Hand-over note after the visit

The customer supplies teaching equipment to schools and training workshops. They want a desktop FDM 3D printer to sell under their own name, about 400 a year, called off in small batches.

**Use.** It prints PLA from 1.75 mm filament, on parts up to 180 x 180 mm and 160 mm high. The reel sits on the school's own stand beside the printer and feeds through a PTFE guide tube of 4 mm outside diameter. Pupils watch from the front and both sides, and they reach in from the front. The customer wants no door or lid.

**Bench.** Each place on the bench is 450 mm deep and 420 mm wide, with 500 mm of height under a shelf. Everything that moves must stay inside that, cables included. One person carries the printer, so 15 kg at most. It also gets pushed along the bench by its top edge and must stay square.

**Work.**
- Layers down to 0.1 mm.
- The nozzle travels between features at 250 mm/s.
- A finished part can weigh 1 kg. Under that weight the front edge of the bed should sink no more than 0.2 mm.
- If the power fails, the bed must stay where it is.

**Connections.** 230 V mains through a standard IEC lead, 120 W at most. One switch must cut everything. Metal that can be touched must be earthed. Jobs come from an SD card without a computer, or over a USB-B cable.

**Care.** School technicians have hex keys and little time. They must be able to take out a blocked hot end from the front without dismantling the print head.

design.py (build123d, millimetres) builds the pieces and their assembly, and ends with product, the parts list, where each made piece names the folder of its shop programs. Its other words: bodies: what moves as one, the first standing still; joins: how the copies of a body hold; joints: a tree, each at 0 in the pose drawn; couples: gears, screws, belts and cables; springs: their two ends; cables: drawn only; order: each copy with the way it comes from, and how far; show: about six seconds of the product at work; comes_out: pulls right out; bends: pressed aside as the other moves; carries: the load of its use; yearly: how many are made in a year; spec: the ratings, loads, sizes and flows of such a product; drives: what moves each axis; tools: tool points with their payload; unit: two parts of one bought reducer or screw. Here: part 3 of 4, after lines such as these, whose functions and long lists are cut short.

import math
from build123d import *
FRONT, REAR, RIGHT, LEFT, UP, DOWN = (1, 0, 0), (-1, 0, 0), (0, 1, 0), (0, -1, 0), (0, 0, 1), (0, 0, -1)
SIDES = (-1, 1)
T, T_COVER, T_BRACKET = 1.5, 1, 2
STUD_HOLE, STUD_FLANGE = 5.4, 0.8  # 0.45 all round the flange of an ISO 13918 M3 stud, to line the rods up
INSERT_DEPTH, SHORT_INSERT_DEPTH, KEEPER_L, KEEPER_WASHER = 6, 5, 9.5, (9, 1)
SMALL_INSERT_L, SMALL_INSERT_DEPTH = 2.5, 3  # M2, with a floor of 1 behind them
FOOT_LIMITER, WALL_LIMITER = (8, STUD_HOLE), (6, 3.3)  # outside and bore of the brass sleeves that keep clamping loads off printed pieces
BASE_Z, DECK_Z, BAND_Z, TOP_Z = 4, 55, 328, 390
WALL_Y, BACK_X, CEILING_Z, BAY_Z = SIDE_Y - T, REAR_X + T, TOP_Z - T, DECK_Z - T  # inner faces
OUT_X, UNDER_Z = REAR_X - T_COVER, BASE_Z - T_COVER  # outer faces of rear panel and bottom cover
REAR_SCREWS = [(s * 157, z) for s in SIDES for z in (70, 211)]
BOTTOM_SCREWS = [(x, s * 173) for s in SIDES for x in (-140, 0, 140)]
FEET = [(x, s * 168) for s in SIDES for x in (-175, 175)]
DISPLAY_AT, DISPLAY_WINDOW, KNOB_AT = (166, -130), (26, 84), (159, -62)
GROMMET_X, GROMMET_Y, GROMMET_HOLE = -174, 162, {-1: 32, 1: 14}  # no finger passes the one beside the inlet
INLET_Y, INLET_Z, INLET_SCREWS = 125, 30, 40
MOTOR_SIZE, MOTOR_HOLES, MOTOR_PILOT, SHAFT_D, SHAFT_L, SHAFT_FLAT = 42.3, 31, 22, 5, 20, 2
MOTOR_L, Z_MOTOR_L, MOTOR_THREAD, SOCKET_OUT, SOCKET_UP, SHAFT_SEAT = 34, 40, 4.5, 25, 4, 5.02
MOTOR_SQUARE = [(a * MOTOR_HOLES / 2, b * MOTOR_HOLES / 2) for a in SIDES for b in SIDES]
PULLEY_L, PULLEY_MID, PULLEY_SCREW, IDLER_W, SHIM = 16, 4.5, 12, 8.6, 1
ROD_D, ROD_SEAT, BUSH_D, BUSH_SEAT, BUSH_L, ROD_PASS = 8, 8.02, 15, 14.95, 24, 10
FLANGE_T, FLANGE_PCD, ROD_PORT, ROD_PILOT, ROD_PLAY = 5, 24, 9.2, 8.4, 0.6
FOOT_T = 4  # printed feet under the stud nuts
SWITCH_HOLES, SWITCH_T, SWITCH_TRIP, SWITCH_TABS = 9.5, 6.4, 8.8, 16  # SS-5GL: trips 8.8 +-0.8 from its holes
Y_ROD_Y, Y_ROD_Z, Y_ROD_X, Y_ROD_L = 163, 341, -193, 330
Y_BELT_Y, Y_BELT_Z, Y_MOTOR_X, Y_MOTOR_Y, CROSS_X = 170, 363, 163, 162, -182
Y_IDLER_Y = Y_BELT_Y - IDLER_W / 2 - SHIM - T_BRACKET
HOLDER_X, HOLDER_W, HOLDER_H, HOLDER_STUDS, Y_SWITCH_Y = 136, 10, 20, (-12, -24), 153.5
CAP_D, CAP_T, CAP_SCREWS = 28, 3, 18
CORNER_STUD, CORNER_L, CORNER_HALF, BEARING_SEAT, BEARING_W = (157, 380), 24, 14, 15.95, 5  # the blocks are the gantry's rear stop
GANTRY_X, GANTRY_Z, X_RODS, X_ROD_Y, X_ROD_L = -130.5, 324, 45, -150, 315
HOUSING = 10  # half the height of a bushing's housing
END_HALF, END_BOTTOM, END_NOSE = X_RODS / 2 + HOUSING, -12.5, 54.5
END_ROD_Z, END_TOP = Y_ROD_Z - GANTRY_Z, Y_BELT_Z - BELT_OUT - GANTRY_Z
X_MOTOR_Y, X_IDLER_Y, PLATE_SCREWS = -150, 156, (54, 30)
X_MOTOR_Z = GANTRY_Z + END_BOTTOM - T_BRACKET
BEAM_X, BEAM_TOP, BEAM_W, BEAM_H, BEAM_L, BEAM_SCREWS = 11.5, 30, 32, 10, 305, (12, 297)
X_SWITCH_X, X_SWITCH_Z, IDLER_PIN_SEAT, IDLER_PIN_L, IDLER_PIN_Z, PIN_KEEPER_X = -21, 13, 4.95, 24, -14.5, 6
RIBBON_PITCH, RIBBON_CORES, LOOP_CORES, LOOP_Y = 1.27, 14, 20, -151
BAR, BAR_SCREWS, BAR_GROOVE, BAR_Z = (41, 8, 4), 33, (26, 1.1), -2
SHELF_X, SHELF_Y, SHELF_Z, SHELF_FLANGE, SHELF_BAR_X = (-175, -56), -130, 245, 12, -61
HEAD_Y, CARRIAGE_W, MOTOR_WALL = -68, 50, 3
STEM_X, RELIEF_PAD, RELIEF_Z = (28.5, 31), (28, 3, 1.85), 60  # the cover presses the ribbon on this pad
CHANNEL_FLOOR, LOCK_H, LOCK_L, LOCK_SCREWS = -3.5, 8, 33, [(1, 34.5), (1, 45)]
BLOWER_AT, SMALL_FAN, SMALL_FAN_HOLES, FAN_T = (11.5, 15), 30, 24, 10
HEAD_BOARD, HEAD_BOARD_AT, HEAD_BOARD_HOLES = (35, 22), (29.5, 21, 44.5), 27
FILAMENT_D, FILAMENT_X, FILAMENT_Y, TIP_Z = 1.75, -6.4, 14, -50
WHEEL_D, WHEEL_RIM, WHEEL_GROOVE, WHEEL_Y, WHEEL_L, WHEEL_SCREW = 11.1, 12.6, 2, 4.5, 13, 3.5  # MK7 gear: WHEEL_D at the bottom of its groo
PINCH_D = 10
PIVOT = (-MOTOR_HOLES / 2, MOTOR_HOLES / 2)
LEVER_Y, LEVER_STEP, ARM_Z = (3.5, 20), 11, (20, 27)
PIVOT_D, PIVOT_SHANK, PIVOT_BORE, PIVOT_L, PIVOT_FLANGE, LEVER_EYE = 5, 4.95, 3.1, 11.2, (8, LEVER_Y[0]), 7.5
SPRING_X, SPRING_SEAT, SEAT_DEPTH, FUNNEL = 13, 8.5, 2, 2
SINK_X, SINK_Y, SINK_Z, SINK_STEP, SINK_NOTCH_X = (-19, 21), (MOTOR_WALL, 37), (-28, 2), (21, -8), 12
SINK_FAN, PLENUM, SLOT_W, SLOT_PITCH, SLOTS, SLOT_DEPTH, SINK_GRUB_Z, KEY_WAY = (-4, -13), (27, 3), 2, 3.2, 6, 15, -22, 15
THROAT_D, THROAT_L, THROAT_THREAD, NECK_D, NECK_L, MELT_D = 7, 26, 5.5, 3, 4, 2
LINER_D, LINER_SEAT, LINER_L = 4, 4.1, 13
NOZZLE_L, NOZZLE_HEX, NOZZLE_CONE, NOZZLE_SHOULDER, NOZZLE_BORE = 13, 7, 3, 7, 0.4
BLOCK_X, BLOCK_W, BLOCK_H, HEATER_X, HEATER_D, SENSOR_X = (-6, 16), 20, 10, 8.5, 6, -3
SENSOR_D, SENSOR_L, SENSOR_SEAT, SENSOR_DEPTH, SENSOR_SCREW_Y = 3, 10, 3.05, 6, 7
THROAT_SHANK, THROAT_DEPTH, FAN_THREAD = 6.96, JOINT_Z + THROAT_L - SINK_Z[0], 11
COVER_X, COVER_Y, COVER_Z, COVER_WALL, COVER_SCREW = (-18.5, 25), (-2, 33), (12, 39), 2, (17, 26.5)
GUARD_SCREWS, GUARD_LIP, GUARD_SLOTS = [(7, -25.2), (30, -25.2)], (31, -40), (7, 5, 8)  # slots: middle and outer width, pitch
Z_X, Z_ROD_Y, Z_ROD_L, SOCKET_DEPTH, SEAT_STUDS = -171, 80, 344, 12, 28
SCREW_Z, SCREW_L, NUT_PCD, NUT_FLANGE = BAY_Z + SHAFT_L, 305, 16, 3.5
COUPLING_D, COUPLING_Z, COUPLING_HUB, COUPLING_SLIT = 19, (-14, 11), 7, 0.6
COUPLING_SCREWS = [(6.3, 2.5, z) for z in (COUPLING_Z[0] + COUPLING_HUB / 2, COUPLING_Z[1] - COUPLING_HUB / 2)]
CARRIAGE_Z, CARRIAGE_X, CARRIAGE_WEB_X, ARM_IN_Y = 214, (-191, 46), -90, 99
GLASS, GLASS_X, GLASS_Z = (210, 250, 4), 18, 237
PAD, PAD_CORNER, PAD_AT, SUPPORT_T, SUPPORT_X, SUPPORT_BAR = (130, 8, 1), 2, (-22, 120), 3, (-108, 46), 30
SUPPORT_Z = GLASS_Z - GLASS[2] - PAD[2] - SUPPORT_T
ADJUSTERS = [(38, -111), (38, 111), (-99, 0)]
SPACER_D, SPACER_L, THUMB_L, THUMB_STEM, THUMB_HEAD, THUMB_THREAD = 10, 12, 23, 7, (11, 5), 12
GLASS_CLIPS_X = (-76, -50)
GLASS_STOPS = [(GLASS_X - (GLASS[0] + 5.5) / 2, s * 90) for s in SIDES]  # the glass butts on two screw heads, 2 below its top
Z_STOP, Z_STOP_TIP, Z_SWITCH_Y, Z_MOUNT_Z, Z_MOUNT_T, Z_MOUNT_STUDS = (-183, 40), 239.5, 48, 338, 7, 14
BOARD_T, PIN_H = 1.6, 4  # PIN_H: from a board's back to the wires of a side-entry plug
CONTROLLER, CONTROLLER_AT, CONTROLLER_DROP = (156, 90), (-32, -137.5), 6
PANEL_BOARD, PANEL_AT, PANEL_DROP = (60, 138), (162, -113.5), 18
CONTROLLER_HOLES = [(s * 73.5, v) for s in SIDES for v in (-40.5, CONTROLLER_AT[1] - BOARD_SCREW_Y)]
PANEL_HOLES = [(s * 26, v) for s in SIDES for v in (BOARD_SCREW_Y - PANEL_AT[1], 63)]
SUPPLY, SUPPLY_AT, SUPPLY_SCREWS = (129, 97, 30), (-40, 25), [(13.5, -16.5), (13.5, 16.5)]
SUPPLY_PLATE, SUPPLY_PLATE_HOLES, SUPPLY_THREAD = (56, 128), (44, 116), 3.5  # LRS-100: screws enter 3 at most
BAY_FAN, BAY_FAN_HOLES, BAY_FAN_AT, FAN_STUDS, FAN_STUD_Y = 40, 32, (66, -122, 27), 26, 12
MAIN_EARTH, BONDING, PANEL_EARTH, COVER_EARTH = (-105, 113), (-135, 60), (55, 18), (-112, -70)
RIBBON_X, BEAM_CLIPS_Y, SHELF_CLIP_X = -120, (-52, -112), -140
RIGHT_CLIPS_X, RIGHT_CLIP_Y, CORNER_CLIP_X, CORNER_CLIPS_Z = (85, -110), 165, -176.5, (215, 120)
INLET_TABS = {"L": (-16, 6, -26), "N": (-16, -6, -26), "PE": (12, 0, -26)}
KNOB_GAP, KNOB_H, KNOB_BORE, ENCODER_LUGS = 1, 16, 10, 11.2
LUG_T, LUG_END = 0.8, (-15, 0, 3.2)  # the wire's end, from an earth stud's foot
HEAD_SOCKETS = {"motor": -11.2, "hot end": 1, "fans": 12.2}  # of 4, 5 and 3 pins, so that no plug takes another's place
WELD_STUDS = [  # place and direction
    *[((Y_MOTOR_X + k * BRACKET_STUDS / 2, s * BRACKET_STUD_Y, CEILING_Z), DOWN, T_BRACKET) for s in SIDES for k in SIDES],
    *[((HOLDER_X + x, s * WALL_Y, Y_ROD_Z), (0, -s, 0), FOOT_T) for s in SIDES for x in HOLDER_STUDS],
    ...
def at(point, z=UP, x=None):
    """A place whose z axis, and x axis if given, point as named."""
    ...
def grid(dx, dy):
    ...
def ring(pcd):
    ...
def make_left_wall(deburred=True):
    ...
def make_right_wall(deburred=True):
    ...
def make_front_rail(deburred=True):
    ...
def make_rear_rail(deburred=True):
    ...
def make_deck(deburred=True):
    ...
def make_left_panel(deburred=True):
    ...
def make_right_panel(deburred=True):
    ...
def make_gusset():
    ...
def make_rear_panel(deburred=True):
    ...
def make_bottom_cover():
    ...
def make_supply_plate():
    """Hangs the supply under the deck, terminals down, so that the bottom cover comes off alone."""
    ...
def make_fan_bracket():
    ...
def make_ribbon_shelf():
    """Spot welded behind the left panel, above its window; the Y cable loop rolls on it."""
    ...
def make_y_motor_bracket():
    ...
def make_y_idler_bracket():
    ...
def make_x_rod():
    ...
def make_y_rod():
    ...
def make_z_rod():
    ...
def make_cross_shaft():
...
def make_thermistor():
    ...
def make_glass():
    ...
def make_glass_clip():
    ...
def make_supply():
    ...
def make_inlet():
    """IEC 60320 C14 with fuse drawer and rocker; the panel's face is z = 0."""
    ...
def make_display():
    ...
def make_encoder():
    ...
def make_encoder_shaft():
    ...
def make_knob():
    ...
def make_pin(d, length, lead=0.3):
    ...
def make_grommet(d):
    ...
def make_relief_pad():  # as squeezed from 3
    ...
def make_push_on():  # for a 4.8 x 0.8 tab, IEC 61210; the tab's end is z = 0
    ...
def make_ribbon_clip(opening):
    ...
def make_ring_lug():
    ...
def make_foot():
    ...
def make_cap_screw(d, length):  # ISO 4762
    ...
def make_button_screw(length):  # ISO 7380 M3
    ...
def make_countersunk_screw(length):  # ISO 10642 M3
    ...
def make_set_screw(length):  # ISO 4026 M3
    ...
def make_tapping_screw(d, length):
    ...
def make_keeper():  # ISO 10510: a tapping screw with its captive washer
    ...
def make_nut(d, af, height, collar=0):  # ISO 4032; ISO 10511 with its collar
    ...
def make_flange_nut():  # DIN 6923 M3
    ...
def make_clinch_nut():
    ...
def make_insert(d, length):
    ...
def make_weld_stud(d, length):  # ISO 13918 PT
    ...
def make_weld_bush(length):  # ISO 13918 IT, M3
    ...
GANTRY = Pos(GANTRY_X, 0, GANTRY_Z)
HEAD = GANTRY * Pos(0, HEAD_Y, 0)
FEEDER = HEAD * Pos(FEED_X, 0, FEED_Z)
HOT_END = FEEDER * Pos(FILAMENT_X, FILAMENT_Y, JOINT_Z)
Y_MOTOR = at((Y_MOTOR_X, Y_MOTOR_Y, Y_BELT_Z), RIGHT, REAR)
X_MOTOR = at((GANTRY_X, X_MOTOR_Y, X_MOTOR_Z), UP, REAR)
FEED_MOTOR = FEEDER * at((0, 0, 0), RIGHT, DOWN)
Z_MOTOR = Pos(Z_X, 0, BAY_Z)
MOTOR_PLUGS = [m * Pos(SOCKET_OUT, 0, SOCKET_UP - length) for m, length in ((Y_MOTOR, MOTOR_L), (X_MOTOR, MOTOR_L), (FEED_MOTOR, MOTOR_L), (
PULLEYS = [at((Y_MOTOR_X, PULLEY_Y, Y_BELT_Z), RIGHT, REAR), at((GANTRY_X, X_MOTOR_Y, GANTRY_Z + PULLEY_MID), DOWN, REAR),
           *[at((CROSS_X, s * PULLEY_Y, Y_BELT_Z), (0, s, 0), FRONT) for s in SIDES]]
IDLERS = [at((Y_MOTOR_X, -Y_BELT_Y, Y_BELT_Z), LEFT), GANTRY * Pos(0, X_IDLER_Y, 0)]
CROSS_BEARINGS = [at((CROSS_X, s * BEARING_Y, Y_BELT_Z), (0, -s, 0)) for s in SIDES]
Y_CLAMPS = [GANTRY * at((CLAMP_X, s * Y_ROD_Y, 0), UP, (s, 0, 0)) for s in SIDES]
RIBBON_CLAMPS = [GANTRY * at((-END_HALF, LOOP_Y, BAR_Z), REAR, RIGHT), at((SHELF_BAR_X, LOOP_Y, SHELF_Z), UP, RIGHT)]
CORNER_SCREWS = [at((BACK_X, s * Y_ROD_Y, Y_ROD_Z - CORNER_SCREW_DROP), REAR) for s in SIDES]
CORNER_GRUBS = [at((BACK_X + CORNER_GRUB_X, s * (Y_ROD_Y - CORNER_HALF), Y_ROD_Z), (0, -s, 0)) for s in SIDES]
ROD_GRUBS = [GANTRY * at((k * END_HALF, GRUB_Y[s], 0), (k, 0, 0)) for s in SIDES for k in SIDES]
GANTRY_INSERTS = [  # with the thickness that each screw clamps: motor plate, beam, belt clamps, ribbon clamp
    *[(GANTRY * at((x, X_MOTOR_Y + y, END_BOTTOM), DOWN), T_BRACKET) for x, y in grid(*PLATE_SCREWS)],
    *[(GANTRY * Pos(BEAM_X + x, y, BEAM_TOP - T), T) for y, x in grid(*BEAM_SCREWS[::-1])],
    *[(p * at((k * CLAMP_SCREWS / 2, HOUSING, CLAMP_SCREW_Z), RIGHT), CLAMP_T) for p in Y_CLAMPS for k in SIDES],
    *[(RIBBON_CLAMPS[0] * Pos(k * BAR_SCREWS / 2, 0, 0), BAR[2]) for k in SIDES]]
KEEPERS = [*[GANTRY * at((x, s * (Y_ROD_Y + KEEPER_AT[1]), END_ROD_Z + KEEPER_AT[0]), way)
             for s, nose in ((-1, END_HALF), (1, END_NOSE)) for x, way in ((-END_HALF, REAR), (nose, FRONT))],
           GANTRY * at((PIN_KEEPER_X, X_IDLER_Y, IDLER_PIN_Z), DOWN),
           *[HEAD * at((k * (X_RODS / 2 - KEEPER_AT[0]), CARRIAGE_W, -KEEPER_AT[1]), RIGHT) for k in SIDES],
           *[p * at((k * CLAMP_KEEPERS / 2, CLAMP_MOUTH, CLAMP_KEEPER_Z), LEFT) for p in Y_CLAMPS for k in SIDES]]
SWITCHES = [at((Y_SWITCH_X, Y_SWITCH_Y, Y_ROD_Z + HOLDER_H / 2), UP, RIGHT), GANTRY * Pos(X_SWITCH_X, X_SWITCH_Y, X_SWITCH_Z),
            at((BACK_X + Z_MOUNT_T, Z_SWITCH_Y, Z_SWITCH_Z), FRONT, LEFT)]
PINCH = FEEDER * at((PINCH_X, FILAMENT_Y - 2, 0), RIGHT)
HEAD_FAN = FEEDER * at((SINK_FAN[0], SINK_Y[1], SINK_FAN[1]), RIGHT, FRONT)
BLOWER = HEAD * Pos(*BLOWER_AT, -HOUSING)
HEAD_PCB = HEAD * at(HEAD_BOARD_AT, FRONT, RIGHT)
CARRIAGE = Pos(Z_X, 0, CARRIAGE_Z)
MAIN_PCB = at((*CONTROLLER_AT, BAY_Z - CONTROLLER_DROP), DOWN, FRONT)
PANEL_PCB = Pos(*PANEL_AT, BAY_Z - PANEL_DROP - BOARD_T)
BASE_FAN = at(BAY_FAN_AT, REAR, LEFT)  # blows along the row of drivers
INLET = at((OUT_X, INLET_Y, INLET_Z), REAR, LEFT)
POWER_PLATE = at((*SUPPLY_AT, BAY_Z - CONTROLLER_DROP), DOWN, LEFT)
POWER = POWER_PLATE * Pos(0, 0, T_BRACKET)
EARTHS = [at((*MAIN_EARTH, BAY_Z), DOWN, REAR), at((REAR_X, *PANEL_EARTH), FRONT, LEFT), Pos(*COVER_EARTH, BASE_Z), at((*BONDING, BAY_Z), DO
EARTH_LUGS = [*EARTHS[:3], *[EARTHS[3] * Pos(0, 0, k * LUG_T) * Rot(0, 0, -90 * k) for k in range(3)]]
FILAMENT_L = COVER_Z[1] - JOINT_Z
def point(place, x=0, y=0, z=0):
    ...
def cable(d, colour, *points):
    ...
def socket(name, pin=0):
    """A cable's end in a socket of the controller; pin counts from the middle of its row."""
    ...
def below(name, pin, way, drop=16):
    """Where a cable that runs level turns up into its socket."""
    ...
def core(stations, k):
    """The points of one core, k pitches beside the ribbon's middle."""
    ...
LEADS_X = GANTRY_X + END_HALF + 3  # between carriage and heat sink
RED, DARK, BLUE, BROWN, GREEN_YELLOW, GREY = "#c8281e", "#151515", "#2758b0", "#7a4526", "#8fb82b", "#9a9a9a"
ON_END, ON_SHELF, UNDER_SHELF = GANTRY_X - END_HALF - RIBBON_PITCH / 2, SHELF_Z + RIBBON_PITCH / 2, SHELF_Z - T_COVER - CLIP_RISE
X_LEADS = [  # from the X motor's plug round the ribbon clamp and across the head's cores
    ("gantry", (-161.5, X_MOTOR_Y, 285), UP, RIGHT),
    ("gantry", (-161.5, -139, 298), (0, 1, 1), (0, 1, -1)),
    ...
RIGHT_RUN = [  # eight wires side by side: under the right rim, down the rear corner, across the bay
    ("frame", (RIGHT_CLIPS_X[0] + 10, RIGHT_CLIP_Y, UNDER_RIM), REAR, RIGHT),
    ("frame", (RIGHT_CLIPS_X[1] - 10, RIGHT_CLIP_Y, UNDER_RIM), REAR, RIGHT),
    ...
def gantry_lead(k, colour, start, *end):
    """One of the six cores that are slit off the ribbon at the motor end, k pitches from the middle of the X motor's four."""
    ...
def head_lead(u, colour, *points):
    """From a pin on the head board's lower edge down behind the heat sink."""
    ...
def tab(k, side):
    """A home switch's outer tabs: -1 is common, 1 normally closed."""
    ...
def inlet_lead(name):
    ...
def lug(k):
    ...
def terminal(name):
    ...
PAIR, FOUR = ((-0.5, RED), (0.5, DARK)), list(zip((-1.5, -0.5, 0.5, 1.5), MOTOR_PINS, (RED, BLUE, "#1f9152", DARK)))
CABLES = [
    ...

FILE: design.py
    *[head_lead(HEAD_SOCKETS["hot end"] + 3 + 2 * k, RED, ((LEADS_X, -45 + 2 * k, 326), DOWN), ((-92, -31 + 2 * k, 312), (0.5, 1, -0.3)), ((-81, -26 + 2 * k, 309), FRONT),
                (point(HOT_END, HEATER_X + 2 * k, BLOCK_W / 2), LEFT)) for k, _ in PAIR],
    *[head_lead(HEAD_SOCKETS["hot end"] - 3 + 2 * k, "#f2f2f2", ((LEADS_X, -49 + 2 * k, 324), DOWN), ((-92, -37, 312 - 1.3 * k), (0.1, 1, -0.2)), ((-87, -31, 310 - 1.3 * k), FRONT),
                (point(HOT_END, SENSOR_X, BLOCK_W / 2 + 4, -1.3 * k), LEFT)) for k, _ in PAIR],
    *[head_lead(HEAD_SOCKETS["fans"] - 1 - 2 * k, c, ((LEADS_X, -33 + 2 * k, 318), DOWN), ((-106, -29, 309 + 1.3 * k), REAR),
                (point(BLOWER, 3, SMALL_FAN / 2, -5 + 1.3 * k), LEFT)) for k, c in PAIR],
    *[head_lead(HEAD_SOCKETS["fans"] + 1 + 2 * k, c, (point(HEAD_FAN, -SMALL_FAN / 2, 6, 3 + 2 * k), (1, 0, -1))) for k, c in PAIR],
    # On the gantry: X motor and X switch
    *[gantry_lead(k, c, [("gantry", point(MOTOR_PLUGS[1], 2, -pin), REAR), *core(X_LEADS[:-1], k)],
                  ("frame", (-120, -148.4 + 1.3 * k, 12), FRONT), ("frame", (-70, -148.4 + 1.3 * k, 12), FRONT), below("x motor", -k, RIGHT), socket("x motor", -k)) for k, pin, c in FOUR],
    *[gantry_lead(3 + k, c, [("gantry", tab(1, -2 * k), UP), ("gantry", (-162, -133.5 + 2 * k, 348 + 2 * k), REAR), ("gantry", (-167, -133.5 + 2 * k, 343), DOWN),
                             ("gantry", (ON_END - 1.4, -141, 332 + (3 + k) * RIBBON_PITCH), LEFT)],
                  below("x switch", k, FRONT), socket("x switch", k)) for k, c in PAIR],
    # On the frame: Y motor, Y and Z switches, Z motor
    *[cable(1.2, DARK, ("frame", point(MOTOR_PLUGS[0], 2, pin), REAR), ("frame", (118, 147, 377 + 1.4 * k), (-0.5, 1, 0.7)), *core(RIGHT_RUN, k - 2),
            ("frame", (-80, -55, 32 - 1.3 * k), (1, -0.3, 0)), below("y motor", -k, LEFT), socket("y motor", -k)) for k, pin, _ in FOUR],
    *[cable(1.2, DARK, ("frame", tab(0, -2 * k), (-0.3, 0, 1)), ("frame", (124, 161 + 1.4 * k, 378), (-1, 0.2, 0.7)), *core(RIGHT_RUN, k + 1),
            ("frame", (-126, -100, 20 - 1.3 * k), LEFT), below("y switch", k, FRONT), socket("y switch", k)) for k, _ in PAIR],
    *[cable(1.2, DARK, ("frame", tab(2, 2 * k), UP), ("frame", (-188, 70, 324 + 1.4 * k), RIGHT), ("frame", (-188, 140, 312 + 1.4 * k), (0, 1, -0.5)), *core(RIGHT_RUN[3:], k + 3),
            ("frame", (-132, -100, 16 - 1.3 * k), LEFT), below("z switch", k, FRONT), socket("z switch", k)) for k, _ in PAIR],
    *[cable(1.2, c, ("frame", point(MOTOR_PLUGS[3], 2, -pin), FRONT), ("frame", (-90, -52 - 1.5 * k, 16), (1, -0.3, 0)), below("z motor", -k, LEFT), socket("z motor", -k))
      for k, pin, c in FOUR],
    # In the bay: panel ribbon, fan, 24 V, mains
    *[cable(1.2, GREY, ("frame", point(PANEL_PCB, -PANEL_BOARD[0] / 2, 2 * (k - 5.5), PIN_H), REAR), ("frame", (75, -153 + 1.3 * (k - 5.5), 18), REAR),
            below("panel", k - 5.5, LEFT), socket("panel", k - 5.5)) for k in range(12)],
    *[cable(1.2, c, ("frame", point(BASE_FAN, BAY_FAN / 2, 6, 5 - 1.3 * k), LEFT), below("bay fan", k, LEFT, 8), socket("bay fan", k)) for k, c in PAIR],
    *[cable(2.4, c, ("frame", terminal(name), RIGHT), ("frame", (0, 108 + 4 * k, 30), FRONT), ("frame", (22 + 4 * k, 85, 30), LEFT),
            below("power", 2 * k, LEFT), socket("power", 2 * k)) for name, (k, c) in zip(("+V", "-V"), PAIR)],
    *[cable(2.4, c, inlet_lead(name), ("frame", (-102, 159 + reach, 35 - reach), FRONT), ("frame", terminal(name) + Vector(0, 52, 0), LEFT), ("frame", terminal(name), LEFT))
      for name, reach, c in (("L", 0, BROWN), ("N", 4, BLUE))],
    # Earth: the inlet's core has a stud to itself and is the last to come taut, with the rear panel 130 away; live and neutral do at 70.
    # A second stud bonds supply, rear panel and bottom cover, these two with slack to lay them aside
    cable(2.4, GREEN_YELLOW, inlet_lead("PE"), ("frame", (-105, 128, 42), FRONT), ("frame", (-42, 135, 46), FRONT), ("frame", (-31, 124, 48), LEFT),
          ("frame", (-42, MAIN_EARTH[1], 50), REAR), ("frame", lug(0), REAR)),
    cable(2.4, GREEN_YELLOW, ("frame", lug(3), RIGHT), ("frame", (-110, 100, 42), FRONT), ("frame", (-70, 106, 38), FRONT), ("frame", terminal("PE"), LEFT)),
    cable(2.4, GREEN_YELLOW, ("frame", lug(4), REAR), ("frame", (-160, 58, 34), DOWN), ("frame", (-132, 76, 18), RIGHT), ("frame", (-168, 94, 18), REAR), ("frame", lug(1), LEFT)),
    cable(2.4, GREEN_YELLOW, ("frame", lug(5), LEFT), ("frame", (-135, -25, 44), LEFT), ("frame", (-170, -50, 16), (0, -1, -0.4)), ("frame", lug(2), FRONT)),
]


if __name__ == "__main__":
    stator, rotor, plug, pulley, idler, sleeve = make_stator(MOTOR_L), make_rotor(MOTOR_L), make_motor_plug(), make_pulley(), make_idler(), make_idler_sleeve()
    gusset, cap, y_clamp, upper_seat, lower_seat = make_gusset(), make_rod_cap(), make_y_belt_clamp(), make_upper_rod_seat(), make_lower_rod_seat()
    x_rod, y_rod, z_rod, bushing, z_bushing, y_belt = make_x_rod(), make_y_rod(), make_z_rod(), make_bushing(), make_flanged_bushing(), make_belt(Y_MOTOR_X - CROSS_X)
    pad, glass_clip, bed_spring, spacer, thumb_nut = make_glass_pad(), make_glass_clip(), make_bed_spring(), make_adjuster_spacer(), make_thumb_nut()
    switch, switch_lever, ribbon_clip, cable_clip, foot = make_switch(), make_switch_lever(), make_ribbon_clip(21), make_ribbon_clip(26), make_foot()
    ribbon_clamp, foot_limiter, wall_limiter = make_ribbon_clamp(), tube(*FOOT_LIMITER, FOOT_T), tube(*WALL_LIMITER, MOTOR_WALL)
    stud, flange_nut, clinch_nut, nut, insert = make_weld_stud(3, 8), make_flange_nut(), make_clinch_nut(), make_nut(3, 5.5, 2.4), make_insert(3, 4)
    screw, set_screw, keeper, lock_nut, shim = make_button_screw(6), make_set_screw(5), make_keeper(), make_nut(3, 5.5, 2.4, 1.6), tube(8, 5.1, SHIM)
    assembly = Compound(children=[
        Pos(0, 0, 0) * make_deck(),  # Deck-1
        Pos(0, 0, 0) * make_left_wall(),  # Left wall-1
        Pos(0, 0, 0) * make_right_wall(),  # Right wall-1
        Pos(0, 0, 0) * make_front_rail(),  # Front rail-1
        Pos(0, 0, 0) * make_rear_rail(),  # Rear rail-1
        Pos(0, 0, 0) * make_left_panel(),  # Left panel-1
        Pos(0, 0, 0) * make_right_panel(),  # Right panel-1
        *[Pos(0, s * (WALL_Y - T / 2), 0) * gusset for s in SIDES],  # Gusset
        Pos(0, 0, 0) * make_ribbon_shelf(),  # Ribbon shelf-1
        *[at(p, way) * stud for p, way, _ in WELD_STUDS],  # Weld stud
        *[at(p, way) * foot_limiter for p, way, grip in WELD_STUDS if grip == FOOT_T],  # Foot limiter
        *[at(p, way) * Pos(0, 0, grip) * flange_nut for p, way, grip in WELD_STUDS],  # Flange nut
        *[Pos(x, y, BASE_Z + T) * clinch_nut for x, y in BOTTOM_SCREWS],  # Clinch nut
        *[at((BACK_X, y, z), FRONT) * clinch_nut for y, z in REAR_SCREWS],  # Clinch nut
        *[INLET * at((0, k * INLET_SCREWS / 2, -T_COVER), DOWN) * clinch_nut for k in SIDES],  # Clinch nut
        Pos(OUT_X, 0, 0) * make_rear_panel(),  # Rear panel-1
        Pos(0, 0, UNDER_Z) * make_bottom_cover(),  # Bottom cover-1
        *[at((x, y, UNDER_Z), DOWN) * screw for x, y in BOTTOM_SCREWS],  # Case screw
        *[at((OUT_X, y, z), REAR) * screw for y, z in REAR_SCREWS],  # Case screw
        *[Pos(x, y, UNDER_Z) * foot for x, y in FEET],  # Foot
        Pos(GROMMET_X, -GROMMET_Y, BAY_Z) * make_grommet(GROMMET_HOLE[-1]),  # Ribbon grommet-1
        Pos(GROMMET_X, GROMMET_Y, BAY_Z) * make_grommet(GROMMET_HOLE[1]),  # Wire grommet-1

        *[m * stator for m in (Y_MOTOR, X_MOTOR, FEED_MOTOR)],  # Motor stator
        *[m * rotor for m in (Y_MOTOR, X_MOTOR, FEED_MOTOR)],  # Motor rotor
        Z_MOTOR * make_stator(Z_MOTOR_L),  # Z motor stator-1
        Z_MOTOR * make_rotor(Z_MOTOR_L),  # Z motor rotor-1
        *[p * plug for p in MOTOR_PLUGS],  # Motor plug
        *[m * Pos(x, y, T_BRACKET) * screw for m in (Y_MOTOR, X_MOTOR) for x, y in MOTOR_SQUARE],  # Motor screw
        *[Z_MOTOR * Pos(x, y, T) * make_button_screw(5) for x, y in MOTOR_SQUARE],  # Z motor screw
        FEEDER * at((MOTOR_HOLES / 2, MOTOR_WALL, MOTOR_HOLES / 2), RIGHT) * make_cap_screw(3, 6),  # Lever stop screw-1
        *[p * pulley for p in PULLEYS],  # Pulley
        *[p * at((SHAFT_FLAT + 5, 0, PULLEY_SCREW), FRONT) * set_screw for p in PULLEYS[:2]],  # Set screw
        *[p * at((SHAFT_D / 2 + 5, 0, PULLEY_SCREW), FRONT) * set_screw for p in PULLEYS[2:]],  # Set screw
        *[p * idler for p in IDLERS],  # Idler
        *[p * sleeve for p in IDLERS],  # Idler sleeve
        *[p * switch for p in SWITCHES],  # Home switch
        *[p * switch_lever for p in SWITCHES],  # Switch lever
        *[p * Pos(k * SWITCH_HOLES / 2, 0, SWITCH_T) * make_tapping_screw(2.2, 13) for p in SWITCHES for k in SIDES],  # Switch screw

        Pos(Y_MOTOR_X, Y_MOTOR_Y, Y_BELT_Z) * make_y_motor_bracket(),  # Y motor bracket-1
        at((Y_MOTOR_X, -Y_IDLER_Y, Y_BELT_Z), UP, REAR) * make_y_idler_bracket(),  # Y idler bracket-1
        at((Y_MOTOR_X, -Y_IDLER_Y, Y_BELT_Z), RIGHT) * make_cap_screw(5, 20),  # Idler bolt-1
        *[IDLERS[0] * Pos(0, 0, z) * shim for z in (-IDLER_W / 2 - SHIM, IDLER_W / 2)],  # Idler shim
        IDLERS[0] * Pos(0, 0, IDLER_W / 2 + SHIM) * make_nut(5, 8, 4.7, 1.5),  # Idler nut-1
        Pos(HOLDER_X, -Y_ROD_Y, Y_ROD_Z) * make_left_rod_holder(),  # Left rod holder-1
        Pos(HOLDER_X, Y_ROD_Y, Y_ROD_Z) * make_right_rod_holder(),  # Right rod holder-1
        *[at((Y_ROD_X, s * Y_ROD_Y, Y_ROD_Z), FRONT) * y_rod for s in SIDES],  # Y rod
        Pos(BACK_X, -Y_ROD_Y, Y_ROD_Z) * make_left_corner_block(),  # Left corner block-1
        Pos(BACK_X, Y_ROD_Y, Y_ROD_Z) * make_right_corner_block(),  # Right corner block-1
        *[at((BACK_X, s * Y_ROD_Y + k * CAP_SCREWS / 2, Y_ROD_Z), REAR) * insert for s in SIDES for k in SIDES],  # Insert
        *[p * insert for p in CORNER_SCREWS + CORNER_GRUBS],  # Insert
        *[p * Pos(0, 0, T) * screw for p in CORNER_SCREWS],  # Corner screw
        *[p * make_set_screw(CORNER_HALF - ROD_D / 2) for p in CORNER_GRUBS],  # Rod set screw
        *[at((OUT_X - CAP_T, s * Y_ROD_Y, Y_ROD_Z), FRONT, RIGHT) * cap for s in SIDES],  # Rod cap
        *[at((OUT_X - CAP_T, s * Y_ROD_Y + k * CAP_SCREWS / 2, Y_ROD_Z), REAR) * make_countersunk_screw(10) for s in SIDES for k in SIDES],  # Countersunk screw
        at((CROSS_X, 0, Y_BELT_Z), FRONT, RIGHT) * make_cross_shaft(),  # Cross shaft-1
        *[p * tube(8.5, SHAFT_D, BEARING_W) for p in CROSS_BEARINGS],  # Shaft bearing inner
        *[p * make_outer_ring(16, 9.1, BEARING_W) for p in CROSS_BEARINGS],  # Shaft bearing outer
        *[p * Pos(0, 0, -SHIM) * shim for p in CROSS_BEARINGS],  # Shaft shim
        *[at(((Y_MOTOR_X + CROSS_X) / 2, s * Y_BELT_Y, Y_BELT_Z), RIGHT, FRONT) * y_belt for s in SIDES],  # Y belt

        GANTRY * Pos(0, -Y_ROD_Y, 0) * make_motor_end(),  # Motor end-1
        GANTRY * Pos(0, Y_ROD_Y, 0) * make_idler_end(),  # Idler end-1
        *[GANTRY * at((x, s * Y_ROD_Y, END_ROD_Z), FRONT) * bushing for s, nose in ((-1, END_HALF), (1, END_NOSE)) for x in (-END_HALF, nose - BUSH_L)],  # Bushing
        *[GANTRY * at((k * X_RODS / 2, X_ROD_Y, 0), RIGHT) * x_rod for k in SIDES],  # X rod
        *[p * insert for p in ROD_GRUBS],  # Insert
        *[p * make_set_screw(6) for p in ROD_GRUBS],  # Long set screw
        Pos(GANTRY_X, X_MOTOR_Y, X_MOTOR_Z) * make_x_motor_plate(),  # X motor plate-1
        *[p * insert for p, _ in GANTRY_INSERTS],  # Insert
        *[p * Pos(0, 0, grip) * screw for p, grip in GANTRY_INSERTS[:8]],  # Gantry screw
        *[p * Pos(0, 0, grip) * make_button_screw(8) for p, grip in GANTRY_INSERTS[8:]],  # Clamp screw
        *[p * keeper for p in KEEPERS],  # Keeper screw
        GANTRY * Pos(0, X_IDLER_Y, IDLER_PIN_Z) * make_pin(5, IDLER_PIN_L),  # Idler pin-1
        GANTRY * at((0, (X_MOTOR_Y + X_IDLER_Y) / 2, 0), UP, RIGHT) * make_belt(X_IDLER_Y - X_MOTOR_Y),  # X belt-1
        GANTRY * Pos(BEAM_X, 0, BEAM_TOP) * make_gantry_beam(),  # Gantry beam-1
        *[p * y_clamp for p in Y_CLAMPS],  # Y belt clamp
        *[Pos(RIBBON_X, y, GANTRY_Z + BEAM_TOP) * ribbon_clip for y in BEAM_CLIPS_Y],  # Ribbon clip
        *[p * ribbon_clamp for p in RIBBON_CLAMPS],  # Ribbon clamp
        *[RIBBON_CLAMPS[1] * at((k * BAR_SCREWS / 2, 0, -T_COVER), DOWN) * make_button_screw(10) for k in SIDES],  # Shelf screw
        *[RIBBON_CLAMPS[1] * Pos(k * BAR_SCREWS / 2, 0, BAR[2]) * lock_nut for k in SIDES],  # Shelf nut
        *[at((x, RIGHT_CLIP_Y, CEILING_Z), DOWN, RIGHT) * cable_clip for x in RIGHT_CLIPS_X],  # Cable clip
        *[at((CORNER_CLIP_X, s * (WALL_Y - T), z), (0, -s, 0), FRONT) * cable_clip for s in SIDES for z in CORNER_CLIPS_Z],  # Cable clip
        at((SHELF_CLIP_X, LOOP_Y, SHELF_Z - T_COVER), DOWN, RIGHT) * cable_clip,  # Cable clip-7

        HEAD * make_x_carriage(),  # X carriage-1
        *[HEAD * at((k * X_RODS / 2, y, 0), RIGHT) * bushing for k, y in ((-1, CARRIAGE_W - BUSH_L), (1, CARRIAGE_W - 2 * BUSH_L), (1, CARRIAGE_W - BUSH_L))],  # Bushing
        *[FEEDER * at((x, 0, z), RIGHT) * wall_limiter for x, z in MOTOR_SQUARE if (x, z) != PIVOT],  # Wall limiter
        HEAD * make_x_belt_lock(),  # X belt lock-1
        *[HEAD * at((x, y, -HOUSING), DOWN) * make_tapping_screw(2.9, 13) for x, y in LOCK_SCREWS],  # Lock screw
        BLOWER * make_blower(),  # Part fan-1
        *[BLOWER * at((-SMALL_FAN_HOLES / 2, k * SMALL_FAN_HOLES / 2, -FAN_T), DOWN) * make_tapping_screw(2.2, 16) for k in SIDES],  # Part fan screw
        HEAD_PCB * make_head_board(),  # Head board-1
        *[HEAD_PCB * Pos(k * HEAD_BOARD_HOLES / 2, 0, 0) * make_insert(2, SMALL_INSERT_L) for k in SIDES],  # Small insert
        *[HEAD_PCB * Pos(k * HEAD_BOARD_HOLES / 2, 0, BOARD_T) * make_cap_screw(2, 4) for k in SIDES],  # Head board screw
        HEAD * at((STEM_X[1], HEAD_BOARD_AT[1], RELIEF_Z), FRONT, RIGHT) * make_relief_pad(),  # Relief pad-1
        FEED_MOTOR * Pos(0, 0, WHEEL_Y) * make_drive_wheel(),  # Drive wheel-1
        FEED_MOTOR * at((SHAFT_FLAT + 3, 0, WHEEL_Y + WHEEL_SCREW), FRONT) * make_set_screw(3),  # Wheel set screw-1
        FEEDER * make_feed_lever(),  # Feed lever-1
        FEEDER * Pos(SPRING_X, FILAMENT_Y, ARM_Z[1]) * make_release_button(),  # Release button-1
        FEEDER * at((PIVOT[0], 0, PIVOT[1]), RIGHT) * make_pivot_bush(),  # Pivot bush-1

        FEEDER * at((PIVOT[0], PIVOT_L, PIVOT[1]), RIGHT) * tube(6, 3.1, SHIM),  # Pivot shim-1
        FEEDER * at((PIVOT[0], PIVOT_L + SHIM, PIVOT[1]), RIGHT) * make_button_screw(16),  # Long screw
        PINCH * tube(5.2, 3, 4),  # Pinch bearing inner-1
        PINCH * make_outer_ring(PINCH_D, 5.7, 4),  # Pinch bearing outer-1
        PINCH * Pos(0, 0, -1) * tube(5, 3.1, 1),  # Pinch shim-1
        PINCH * Pos(0, 0, 4) * make_button_screw(12),  # Pinch screw-1
        FEEDER * Pos(SPRING_X, FILAMENT_Y, SINK_STEP[1] - SEAT_DEPTH) * make_feed_spring(),  # Feed spring-1
        FEEDER * make_heat_sink(),  # Heat sink-1
        *[FEEDER * at((k * MOTOR_HOLES / 2, SINK_STEP[0], -MOTOR_HOLES / 2), RIGHT) * make_cap_screw(3, 25) for k in SIDES],  # Sink screw
        FEEDER * at((FILAMENT_X + THROAT_SHANK / 2 + 6, FILAMENT_Y, SINK_GRUB_Z), FRONT) * make_set_screw(6),  # Long set screw
        HEAD_FAN * make_fan(SMALL_FAN, SMALL_FAN_HOLES),  # Sink fan-1
        *[HEAD_FAN * Pos(x, y, FAN_T) * make_button_screw(16) for x, y in grid(SMALL_FAN_HOLES, SMALL_FAN_HOLES)],  # Long screw
        HOT_END * make_throat(),  # Throat-1
        HOT_END * Pos(0, 0, THROAT_L - LINER_L) * make_liner(),  # Liner-1
        HOT_END * make_heater_block(),  # Heater block-1
        HOT_END * Pos(0, 0, -NOZZLE_L) * make_nozzle(),  # Nozzle-1
        HOT_END * at((HEATER_X, 0, 0), RIGHT) * make_heater(),  # Heater-1
        HOT_END * at((HEATER_X + HEATER_D / 2 + 5, 0, 0), FRONT) * set_screw,  # Set screw
        HOT_END * at((SENSOR_X, BLOCK_W / 2, 0), RIGHT) * make_thermistor(),  # Thermistor-1
        HOT_END * at((SENSOR_X, SENSOR_SCREW_Y, -SENSOR_D / 2 - 3), DOWN) * make_set_screw(3),  # Sensor set screw-1
        HOT_END * make_pin(FILAMENT_D, FILAMENT_L),  # Filament-1
        FEEDER * make_head_cover(),  # Head cover-1
        FEEDER * at((COVER_SCREW[0], 0, COVER_SCREW[1]), LEFT) * make_insert(3, 3),  # Cover insert-1
        FEEDER * at((COVER_SCREW[0], COVER_Y[0], COVER_SCREW[1]), LEFT) * make_button_screw(5),  # Short screw
        FEEDER * make_motor_guard(),  # Motor guard-1
        FEEDER * make_hot_end_guard(),  # Hot end guard-1
        *[FEEDER * at((SINK_X[1] + T_COVER, y, z), FRONT) * screw for y, z in GUARD_SCREWS],  # Guard screw

        *[Pos(Z_X, s * Z_ROD_Y, BAY_Z - SOCKET_DEPTH) * z_rod for s in SIDES],  # Z rod
        *[at((Z_X, s * Z_ROD_Y, CEILING_Z), DOWN, FRONT) * upper_seat for s in SIDES],  # Upper rod seat
        *[at((Z_X, s * Z_ROD_Y, BAY_Z), DOWN, FRONT) * lower_seat for s in SIDES],  # Lower rod seat
        Pos(Z_X, 0, SCREW_Z) * make_coupling(),  # Coupling-1
        *[Pos(Z_X, 0, SCREW_Z) * at(p, RIGHT) * make_cap_screw(2.5, 8) for p in COUPLING_SCREWS],  # Coupling screw
        Pos(Z_X, 0, SCREW_Z) * make_lead_screw(),  # Lead screw-1
        Pos(BACK_X, Z_SWITCH_Y, Z_MOUNT_Z) * make_z_switch_mount(),  # Z switch mount-1
        CARRIAGE * make_z_carriage(),  # Z carriage-1
        CARRIAGE * make_lead_nut(),  # Lead nut-1
        *[CARRIAGE * Pos(x, y, T_BRACKET) * make_cap_screw(3, 6) for x, y in ring(NUT_PCD)],  # Lead nut screw
        *[CARRIAGE * Pos(0, s * Z_ROD_Y, 0) * z_bushing for s in SIDES],  # Z bushing
        *[CARRIAGE * at((x, y, -FLANGE_T), DOWN) * make_cap_screw(3, 12) for x, y in z_bushing_screws()],  # Bushing screw
        *[CARRIAGE * Pos(x, y, T_BRACKET) * lock_nut for x, y in z_bushing_screws()],  # Lock nut
        at((*Z_STOP, Z_STOP_TIP - 30), DOWN) * make_button_screw(30),  # Z stop screw-1
        Pos(*Z_STOP, CARRIAGE_Z + T_BRACKET) * nut,  # Nut
        Pos(0, 0, SUPPORT_Z) * make_bed_support(),  # Bed support-1
        *[Pos(x, y, SUPPORT_Z + SUPPORT_T) * make_countersunk_screw(40) for x, y in ADJUSTERS],  # Levelling screw
        *[at((x, y, SUPPORT_Z), DOWN) * nut for x, y in ADJUSTERS],  # Nut
        *[Pos(x, y, CARRIAGE_Z + T_BRACKET) * bed_spring for x, y in ADJUSTERS],  # Bed spring
        *[at((x, y, CARRIAGE_Z), DOWN) * spacer for x, y in ADJUSTERS],  # Adjuster spacer
        *[Pos(x, y, CARRIAGE_Z - SPACER_L - THUMB_L) * thumb_nut for x, y in ADJUSTERS],  # Thumb nut
        *[Pos(PAD_AT[0], s * PAD_AT[1], SUPPORT_Z + SUPPORT_T) * pad for s in SIDES],  # Glass pad
        *[Pos(x, y, SUPPORT_Z + SUPPORT_T) * make_cap_screw(3, 5) for x, y in GLASS_STOPS],  # Glass stop
        Pos(GLASS_X, 0, GLASS_Z) * make_glass(),  # Glass-1
        *[at((x, s * GLASS[1] / 2, SUPPORT_Z), UP, (s, 0, 0)) * glass_clip for s in SIDES for x in GLASS_CLIPS_X],  # Glass clip

        MAIN_PCB * make_controller(),  # Controller-1
        *[MAIN_PCB * Pos(x, y, -CONTROLLER_DROP) * make_weld_bush(CONTROLLER_DROP) for x, y in CONTROLLER_HOLES],  # Short weld bush
        *[MAIN_PCB * Pos(x, y, BOARD_T) * screw for x, y in CONTROLLER_HOLES],  # Board screw
        PANEL_PCB * make_panel_board(),  # Panel board-1
        *[PANEL_PCB * at((x, y, BOARD_T + PANEL_DROP), DOWN) * make_weld_bush(PANEL_DROP) for x, y in PANEL_HOLES],  # Long weld bush
        *[PANEL_PCB * at((x, y, 0), DOWN) * screw for x, y in PANEL_HOLES],  # Board screw
        Pos(*DISPLAY_AT, BAY_Z - PANEL_DROP) * make_display(),  # Display-1
        Pos(*KNOB_AT, BAY_Z - PANEL_DROP) * make_encoder(),  # Encoder-1
        Pos(*KNOB_AT, BAY_Z - PANEL_DROP) * make_encoder_shaft(),  # Encoder shaft-1
        Pos(*KNOB_AT, DECK_Z + KNOB_GAP) * make_knob(),  # Knob-1
        Pos(*KNOB_AT, DECK_Z + KNOB_GAP + KNOB_H - 1) * make_pin(21.5, 1),  # Knob cap-1
        at(BAY_FAN_AT, UP, LEFT) * make_fan_bracket(),  # Fan bracket-1
        BASE_FAN * make_fan(BAY_FAN, BAY_FAN_HOLES),  # Bay fan-1
        *[BASE_FAN * Pos(x, y, FAN_T) * make_button_screw(16) for x, y in grid(BAY_FAN_HOLES, BAY_FAN_HOLES)],  # Long screw
        *[BASE_FAN * at((x, y, -T), DOWN) * lock_nut for x, y in grid(BAY_FAN_HOLES, BAY_FAN_HOLES)],  # Lock nut
        POWER_PLATE * make_supply_plate(),  # Supply plate-1
        *[POWER_PLATE * Pos(x, y, -CONTROLLER_DROP) * make_weld_bush(CONTROLLER_DROP) for x, y in grid(*SUPPLY_PLATE_HOLES)],  # Short weld bush
        *[POWER * Pos(x, y, 0) * screw for x, y in grid(*SUPPLY_PLATE_HOLES)],  # Board screw
        POWER * make_supply(),  # Power supply-1
        *[POWER_PLATE * at((x, y, 0), DOWN) * make_button_screw(5) for x, y in SUPPLY_SCREWS],  # Short screw
        INLET * make_inlet(),  # Mains inlet-1
        *[INLET * Pos(0, k * INLET_SCREWS / 2, 2.5) * make_countersunk_screw(6) for k in SIDES],  # Inlet screw
        *[INLET * Pos(p) * make_push_on() for p in INLET_TABS.values()],  # Push-on terminal
        *[p * make_weld_stud(4, 10) for p in EARTHS],  # Earth stud
        *[p * Pos(0, 0, STUD_FLANGE) * make_ring_lug() for p in EARTH_LUGS],  # Earth lug
        *[p * Pos(0, 0, STUD_FLANGE + LUG_T) * make_nut(4, 7, 3.2, 1.8) for p in (*EARTH_LUGS[:3], EARTH_LUGS[-1])],  # Earth nut
    ])


def n(name, *numbers):
    """Copies of one piece: n("Nut", 2) is Nut-2, n("Nut", 2, 4) is Nut-2 to Nut-4."""
    return [f"{name}-{k}" for k in range(numbers[0], numbers[-1] + 1)]


def put(copies, way=None, travel=30, **more):
    step = {"put": [copies] if isinstance(copies, str) else copies, **more}
    return {**step, "from": way, "travel": travel} if way else step


def group(name, *steps):
    return {"group": name, "steps": list(steps)}


def made(material, finish, *names):
    return {name: {"folder": name.lower().replace(" ", "_"), "material": material, "finish": finish} for name in names}


def bought(what, finish, material, grams, **more):
    return {"bought": what, "finish": finish, "material": material, "grams": grams, **more}


def thread(male, d, start, end):
    return {"male": male, "d": d, "pitch": {2.5: 0.45, 3: 0.5, 4: 0.7, 6: 1}[d], "from": start, "to": end}


def hinge(name, on, place, axis, **more):
    return {"name": name, "type": "hinge", "on": on, "moves": name, "at": place.position, "axis": axis, **more}


BLACK, BLACK_PLASTIC, WHITE_PLASTIC, NYLON = "#2e2d31 paint", "#1c1c1e plastic", "#f4f4f4 plastic", "#eadfc4 plastic"
STEPPER = "stepper motor NEMA 17 x 34, 1.8 deg, 1.3 A, 0.26 N m"
Z_STEPPER = "stepper motor NEMA 17 x 40, 1.8 deg, 1.3 A, 0.4 N m"
LEAD_SCREW = "lead screw Tr8x2 x 305 with brass flange nut"
IDLER = "GT2 idler pulley, 20 teeth, on ball bearings, bore 5"
SWITCH = "micro switch SS-5GL with hinge lever, 5 A"
ENCODER = "rotary encoder EC11 with detents and push switch, 6 mm D shaft"
KNOB = "fluted instrument knob 30 x 16 with aluminium cap, for a 6 mm D shaft"
MOTOR_THREADS = [thread(False, 3, (x, y, 0), (x, y, -MOTOR_THREAD)) for x, y in MOTOR_SQUARE]

PIECES = {
    **made("steel DC01", BLACK, "Deck", "Left wall", "Right wall", "Front rail", "Rear rail", "Left panel", "Right panel", "Gusset", "Rear panel",
           "Bottom cover", "Ribbon shelf", "Supply plate", "Fan bracket", "Y motor bracket", "Y idler bracket", "X motor plate", "Gantry beam", "Z carriage"),
    **made("ABS", BLACK_PLASTIC, "Left rod holder", "Right rod holder", "Left corner block", "Right corner block", "Rod cap", "Motor end", "Idler end", "Y belt clamp",
           "X belt lock", "Ribbon clamp", "Upper rod seat", "Lower rod seat", "Z switch mount"),
    **made("ABS", WHITE_PLASTIC, "X carriage", "Head cover", "Release button"),
    **made("ABS", NYLON, "Motor guard"),
    **made("hardened shaft steel", "chrome", "X rod", "Y rod", "Z rod", "Cross shaft"),
    **made("stainless steel 303", "stainless steel", "Throat"),
    **made("aluminium 6061-T6", "aluminium", "Heat sink", "Heater block", "Feed lever"),
    **made("aluminium 5052-H32", BLACK, "Bed support"),
    **made("aluminium 5052-H32", "aluminium", "Hot end guard"),
    **made("brass C360", "brass", "Pivot bush"),
    **made("brass C360", "nickel", "Thumb nut"),
    **made("acetal (POM)", WHITE_PLASTIC, "Adjuster spacer"),
    **made("spring steel", "steel", "Feed spring", "Bed spring"),
    **made("silicone", "black rubber", "Glass pad"),
    **made("FR4", "green plastic", "Controller", "Panel board", "Head board"),
    "Motor stator": bought(STEPPER, "aluminium", "steel", 170, threads=MOTOR_THREADS),
    "Motor rotor": bought(STEPPER, "steel", "steel", 50),
    "Z motor stator": bought(Z_STEPPER, "aluminium", "steel", 215, threads=MOTOR_THREADS),
    "Z motor rotor": bought(Z_STEPPER, "steel", "steel", 65),
    "Motor plug": bought("keyed plug JST PHR-6", WHITE_PLASTIC, "PA6", 0.4),
    "Pulley": bought("GT2 pulley, 20 teeth, bore 5", "aluminium", "aluminium", 6, threads=[thread(False, 3, (8, 0, PULLEY_SCREW), (2.5, 0, PULLEY_SCREW))]),
    "Idler": bought(IDLER, "aluminium", "aluminium", 3),
    "Idler sleeve": bought(IDLER, "steel", "steel", 2),
    "Y belt": bought("toothed belt GT2 x 6, glass cord, 730 long", "black rubber", "rubber", 6),
    "X belt": bought("toothed belt GT2 x 6, glass cord, 652 long", "black rubber", "rubber", 5),
    "Bushing": bought("linear ball bushing LM8UU", "steel", "steel", 13),
    "Z bushing": bought("flanged linear ball bushing LMK8LUU", "steel", "steel", 43),
    "Lead screw": bought(LEAD_SCREW, "stainless steel", "stainless steel 304", 95),
    "Lead nut": bought(LEAD_SCREW, "brass", "brass", 12, threads=[thread(False, 3, (x, y, 0), (x, y, -NUT_FLANGE)) for x, y in ring(NUT_PCD)]),
    "Coupling": bought("flexible beam coupling 5 x 8, D19 L25, clamp type", "aluminium", "aluminium", 14,
                       threads=[thread(False, 2.5, (x, -COUPLING_SLIT / 2, z), (x, -7, z)) for x, _, z in COUPLING_SCREWS]),
    "Drive wheel": bought("filament drive gear MK7, grooved and hobbed, 12.6 x 13, bore 5", "stainless steel", "stainless steel 420", 10,
                          threads=[thread(False, 3, (WHEEL_RIM / 2, 0, WHEEL_SCREW), (SHAFT_D / 2, 0, WHEEL_SCREW))]),
    "Nozzle": bought("nozzle MK8, M6 x 13, 0.4 for filament 1.75", "brass", "brass", 2, threads=[thread(True, 6, (0, 0, NOZZLE_L), (0, 0, NOZZLE_SHOULDER + 1.5))]),
    "Foot limiter": bought("knurled compression limiter for plastics, 5.4 x 8 x 4", "brass", "brass", 0.9),
    "Wall limiter": bought("knurled compression limiter for plastics, 3.3 x 6 x 3", "brass", "brass", 0.5),
    "Glass stop": bought("nylon cap screw M3x5", BLACK_PLASTIC, "PA6", 0.1, threads=[thread(True, 3, (0, 0, 0), (0, 0, -5))]),
    "Shaft bearing inner": {"bought": "BEARING 625"},
    "Shaft bearing outer": {"bought": "BEARING 625"},
    "Pinch bearing inner": {"bought": "BEARING 623"},
    "Pinch bearing outer": {"bought": "BEARING 623"},
    "Shaft shim": bought("shim washer 5 x 8 x 1", "steel", "steel", 0.2),
    "Idler shim": bought("shim washer 5 x 8 x 1", "steel", "steel", 0.2),
    "Pivot shim": bought("shim washer DIN 988 3 x 6 x 1", "steel", "steel", 0.2),
    "Pinch shim": bought("shim washer 3 x 5 x 1", "steel", "steel", 0.1),
    "Home switch": bought(SWITCH, BLACK_PLASTIC, "PBT-GF30", 1.6),
    "Switch lever": bought(SWITCH, "stainless steel", "stainless spring steel 301", 0.2, flexible=True),
    "Sink fan": bought("axial fan 30 x 10, 24 V 1.5 W", BLACK_PLASTIC, "PBT-GF30", 8),
    "Part fan": bought("radial fan 30 x 10, 24 V 1.5 W", BLACK_PLASTIC, "PBT-GF30", 8),
    "Bay fan": bought("axial fan 40 x 10, 24 V 2 W", BLACK_PLASTIC, "PBT-GF30", 14),
    "Heater": bought("cartridge heater 6 x 20, 24 V 40 W", "stainless steel", "stainless steel 304", 4),
    "Thermistor": bought("NTC thermistor 100k in a stainless sleeve 3 x 10, to 300 C", "stainless steel", "stainless steel 304", 0.5),
    "Liner": bought("PTFE tube 2 x 4", WHITE_PLASTIC, "PTFE", 0.3),
    "Filament": bought("PLA filament 1.75, the end left in from the test print", WHITE_PLASTIC, "PLA", 0.2),
    "Glass": bought("float glass 210 x 250 x 4, edges ground", "clear", "glass", 525),
    "Glass clip": bought("spring clip for a glass bed, 14 wide", "blackened steel", "spring steel", 1, flexible=True),
    "Power supply": bought("enclosed power supply LRS-100-24, 100-240 V in, 24 V 4.5 A out", "aluminium", "aluminium", 340,
                           threads=[thread(False, 3, (x, y, 0), (x, y, SUPPLY_THREAD)) for x, y in SUPPLY_SCREWS]),
    "Mains inlet": bought("mains inlet IEC C14 250 V with fuse T3.15A and two-pole rocker switch", BLACK_PLASTIC, "PA6 V0", 28),
    "Display": bought("graphic LCD module 192 x 64, SPI, 5 V, blue backlight", "#26399b plastic", "glass", 35),
    "Encoder": bought(ENCODER, "steel", "steel", 3),
    "Encoder shaft": bought(ENCODER, "aluminium", "aluminium", 2),
    "Knob": bought(KNOB, BLACK_PLASTIC, "ABS", 8),
    "Knob cap": bought(KNOB, "aluminium", "aluminium", 1),
    "Ribbon clip": bought("self-adhesive flat cable clip, 20 wide", NYLON, "PA6", 0.7),
    "Cable clip": bought("self-adhesive flat cable clip, 25 wide, black", BLACK_PLASTIC, "PA6", 0.9),
    "Relief pad": bought("self-adhesive foam strip 3 x 3, 28 long", "black rubber", "foam", 0.1),
    "Ribbon grommet": bought("open grommet 29 x 32 for 1.5 sheet", "black rubber", "rubber", 2.5),
    "Wire grommet": bought("open grommet 11 x 14 for 1.5 sheet", "black rubber", "rubber", 1),
    "Push-on terminal": bought("fully insulated crimp push-on terminal 4.8 x 0.8", "#c8281e plastic", "brass", 0.8),
    "Keeper screw": bought("tapping screw with captive washer ISO 10510 ST2.9x9.5 L", "blackened steel", "steel", 1,
                           threads=[{"male": True, "d": 2.9, "pitch": -1.1, "from": (0, 0, 0), "to": (0, 0, KEEPER_WASHER[1] - KEEPER_L)}]),
    "Foot": bought("self-adhesive glide 20 x 3, rubber with a PTFE face", "black rubber", "rubber", 1.3),
    "Weld stud": bought("weld stud ISO 13918 PT M3x8", BLACK, "mild steel S235", 0.5, threads=[thread(True, 3, (0, 0, 1), (0, 0, 8))]),
    "Earth stud": bought("weld stud ISO 13918 PT M4x10", "copper", "mild steel S235", 1, threads=[thread(True, 4, (0, 0, 1), (0, 0, 10))]),
    "Short weld bush": bought("tapped weld stud ISO 13918 IT M3 x 6", "copper", "mild steel S235", 1, threads=[thread(False, 3, (0, 0, CONTROLLER_DROP), (0, 0, CONTROLLER_DROP - 5.3))]),
    "Long weld bush": bought("tapped weld stud ISO 13918 IT M3 x 18", "copper", "mild steel S235", 3.7, threads=[thread(False, 3, (0, 0, PANEL_DROP), (0, 0, PANEL_DROP - 5.3))]),
    "Earth lug": bought("crimp ring terminal M4", "tin", "copper", 1),
    "Flange nut": bought("serrated flange nut DIN 6923 M3", "blackened steel", "steel", 0.7, threads=[thread(False, 3, (0, 0, 0), (0, 0, 3.7))]),
    **{name: {"bought": what, "finish": "blackened steel"} for name, what in {
        "Case screw": "ISO7380 M3x6", "Short screw": "ISO7380 M3x5", "Countersunk screw": "ISO10642 M3x10",
        "Z motor screw": "ISO7380 M3x5", "Inlet screw": "ISO10642 M3x6", "Gantry screw": "ISO7380 M3x6", "Clamp screw": "ISO7380 M3x8", "Lock screw": "TAPPING 2.9x13",
        "Corner screw": "ISO7380 M3x6", "Shelf screw": "ISO7380 M3x10", "Shelf nut": "ISO10511 M3", "Rod set screw": "ISO4026 M3x10"}.items()},
    **{name: {"bought": what} for name, what in {
        "Motor screw": "ISO7380 M3x6", "Board screw": "ISO7380 M3x6", "Pinch screw": "ISO7380 M3x12", "Long screw": "ISO7380 M3x16",
        "Lead nut screw": "ISO4762 M3x6", "Lever stop screw": "ISO4762 M3x6", "Bushing screw": "ISO4762 M3x12", "Sink screw": "ISO4762 M3x25", "Z stop screw": "ISO7380 M3x30",
        "Head board screw": "ISO4762 M2x4", "Idler bolt": "ISO4762 M5x20", "Levelling screw": "ISO10642 M3x40",
        "Guard screw": "ISO7380 M3x6", "Sensor set screw": "ISO4026 M3x3",
        "Wheel set screw": "ISO4026 M3x3", "Set screw": "ISO4026 M3x5", "Long set screw": "ISO4026 M3x6", "Coupling screw": "ISO4762 M2.5x8",
        "Switch screw": "TAPPING 2.2x13", "Part fan screw": "TAPPING 2.2x16", "Idler pin": "ISO2338 5x24",
        "Nut": "ISO4032 M3", "Lock nut": "ISO10511 M3", "Earth nut": "ISO10511 M4", "Idler nut": "ISO7040 M5", "Clinch nut": "CLINCH M3",
        "Insert": "INSERT M3x4", "Cover insert": "INSERT M3x3", "Small insert": "INSERT M2x2.5"}.items()},
}
PIECES["Thumb nut"]["threads"] = [thread(False, 3, (0, 0, THUMB_L), (0, 0, THUMB_L - THUMB_THREAD))]
PIECES["Throat"]["threads"] = [thread(True, 6, (0, 0, 0), (0, 0, THROAT_THREAD))]
PIECES["Heater block"]["threads"] = [thread(False, 6, (0, 0, BLOCK_H / 2), (0, 0, -BLOCK_H / 2))]

JOINS = [
    # Shell: TIG butt seams ground flush, stitch fillets under the deck, spot welds at the laps, studs by capacitor discharge
    *[[piece, wall, "weld"] for wall in ("Left wall-1", "Right wall-1") for piece in ("Deck-1", "Front rail-1", "Rear rail-1")],
    *[[piece, "Left wall-1", "weld"] for piece in ("Left panel-1", "Gusset-1", *n("Weld stud", 1, 2), *n("Weld stud", 5, 6))],
    *[[piece, "Right wall-1", "weld"] for piece in ("Right panel-1", "Gusset-2", *n("Weld stud", 3, 4), *n("Weld stud", 7, 8))],
    *[[piece, "Rear rail-1", "weld"] for piece in n("Weld stud", 9, 16)],
    *[["Deck-1", piece, "weld"] for piece in ("Left panel-1", "Right panel-1", "Earth stud-1", "Earth stud-4", *n("Weld stud", 17, 22),
                                              *n("Short weld bush", 1, 8), *n("Long weld bush", 1, 4))],
    *[[piece, "Rear panel-1", "weld"] for piece in ("Earth stud-2", *n("Weld stud", 23, 24))],
    ["Ribbon shelf-1", "Left panel-1", "weld"], ["Earth stud-3", "Bottom cover-1", "weld"],
    # The knurled inserts and limiters are melted in, plugs and knob hold by their own spring, and the 625 rings are a push fit located by shim and pulley
    *[[copy, host, "press"] for host, copies in {
        "Left wall-1": n("Clinch nut", 1, 3), "Right wall-1": n("Clinch nut", 4, 6), "Left panel-1": n("Clinch nut", 7, 8),
        "Right panel-1": n("Clinch nut", 9, 10), "Rear panel-1": n("Clinch nut", 11, 12),
        "Left corner block-1": [*n("Insert", 1, 2), "Insert-5", "Insert-7", "Foot limiter-9", "Shaft bearing outer-1"],
        "Right corner block-1": [*n("Insert", 3, 4), "Insert-6", "Insert-8", "Foot limiter-10", "Shaft bearing outer-2"],
        "Left rod holder-1": n("Foot limiter", 1, 2), "Right rod holder-1": n("Foot limiter", 3, 4), "Z switch mount-1": n("Foot limiter", 11, 12),
        "Upper rod seat-1": n("Foot limiter", 5, 6), "Upper rod seat-2": n("Foot limiter", 7, 8),
        "Lower rod seat-1": n("Foot limiter", 13, 14), "Lower rod seat-2": n("Foot limiter", 15, 16),
        "Motor end-1": [*n("Bushing", 1, 2), *n("Insert", 9, 10), *n("Insert", 13, 18), *n("Insert", 21, 22), *n("Insert", 25, 26)],
        "Idler end-1": [*n("Bushing", 3, 4), *n("Insert", 11, 12), *n("Insert", 19, 20), *n("Insert", 23, 24), "Idler pin-1"],
        "X carriage-1": [*n("Bushing", 5, 7), *n("Small insert", 1, 2), "Cover insert-1", *n("Wall limiter", 1, 3)], "Mains inlet-1": n("Push-on terminal", 1, 3),
        "Motor stator-1": ["Motor plug-1"], "Motor stator-2": ["Motor plug-2"], "Motor stator-3": ["Motor plug-3"], "Z motor stator-1": ["Motor plug-4"],
        "Cross shaft-1": n("Shaft bearing inner", 1, 2), "Encoder shaft-1": ["Knob-1"]}.items() for copy in copies],
    *[[copy, host, "glue"] for host, copies in {
        "Bottom cover-1": n("Foot", 1, 4), "Gantry beam-1": n("Ribbon clip", 1, 2), "Ribbon shelf-1": ["Cable clip-7"], "Feed lever-1": ["Release button-1"],
        "Right wall-1": n("Cable clip", 1, 2), "Left panel-1": n("Cable clip", 3, 4), "Right panel-1": n("Cable clip", 5, 6),
        "X carriage-1": ["Relief pad-1"], "Bed support-1": n("Glass pad", 1, 2), "Motor stator-3": ["Motor guard-1"]}.items() for copy in copies],
    *[[clip, piece, "clamp"] for clip in n("Glass clip", 1, 4) for piece in ("Glass-1", "Bed support-1")],
    *[["Coupling-1", shaft, "clamp"] for shaft in ("Z motor rotor-1", "Lead screw-1")],
    ["Display-1", "Panel board-1", "solder"], ["Encoder-1", "Panel board-1", "solder"],
]

OUT_FRONT, OUT_TOP = (420, 0, 0), (0, 0, 120)
# Medium thread locker goes only on the screws of pulleys, lead nut and the X, Y and Z motors. It would crack ABS and burn on the hot end:
# screws into inserts and the feed motor have a dry nylon patch, and the set screws of heater and sensor have nothing.
ORDER = [
    # The shell
    group("left panel", put("Left panel-1"), put(n("Clinch nut", 7, 8), FRONT), put("Ribbon shelf-1", RIGHT)),
    group("right panel", put("Right panel-1"), put(n("Clinch nut", 9, 10), FRONT)),
    group("left side", put("Left wall-1"), put(n("Weld stud", 1, 2), DOWN), put(n("Weld stud", 5, 6), RIGHT), put(n("Clinch nut", 1, 3), UP),
          put("Gusset-1", RIGHT, 60), put("@left panel", RIGHT, 60)),
    group("right side", put("Right wall-1"), put(n("Weld stud", 3, 4), DOWN), put(n("Weld stud", 7, 8), LEFT), put(n("Clinch nut", 4, 6), UP),
          put("Gusset-2", LEFT, 60), put("@right panel", LEFT, 60)),
    group("rear rail", put("Rear rail-1"), put(n("Weld stud", 9, 12), DOWN), put(n("Weld stud", 13, 16), FRONT)),
    put("Deck-1"), put([*n("Weld stud", 17, 22), *n("Short weld bush", 1, 8), *n("Long weld bush", 1, 4), "Earth stud-1", "Earth stud-4"], DOWN, 60),
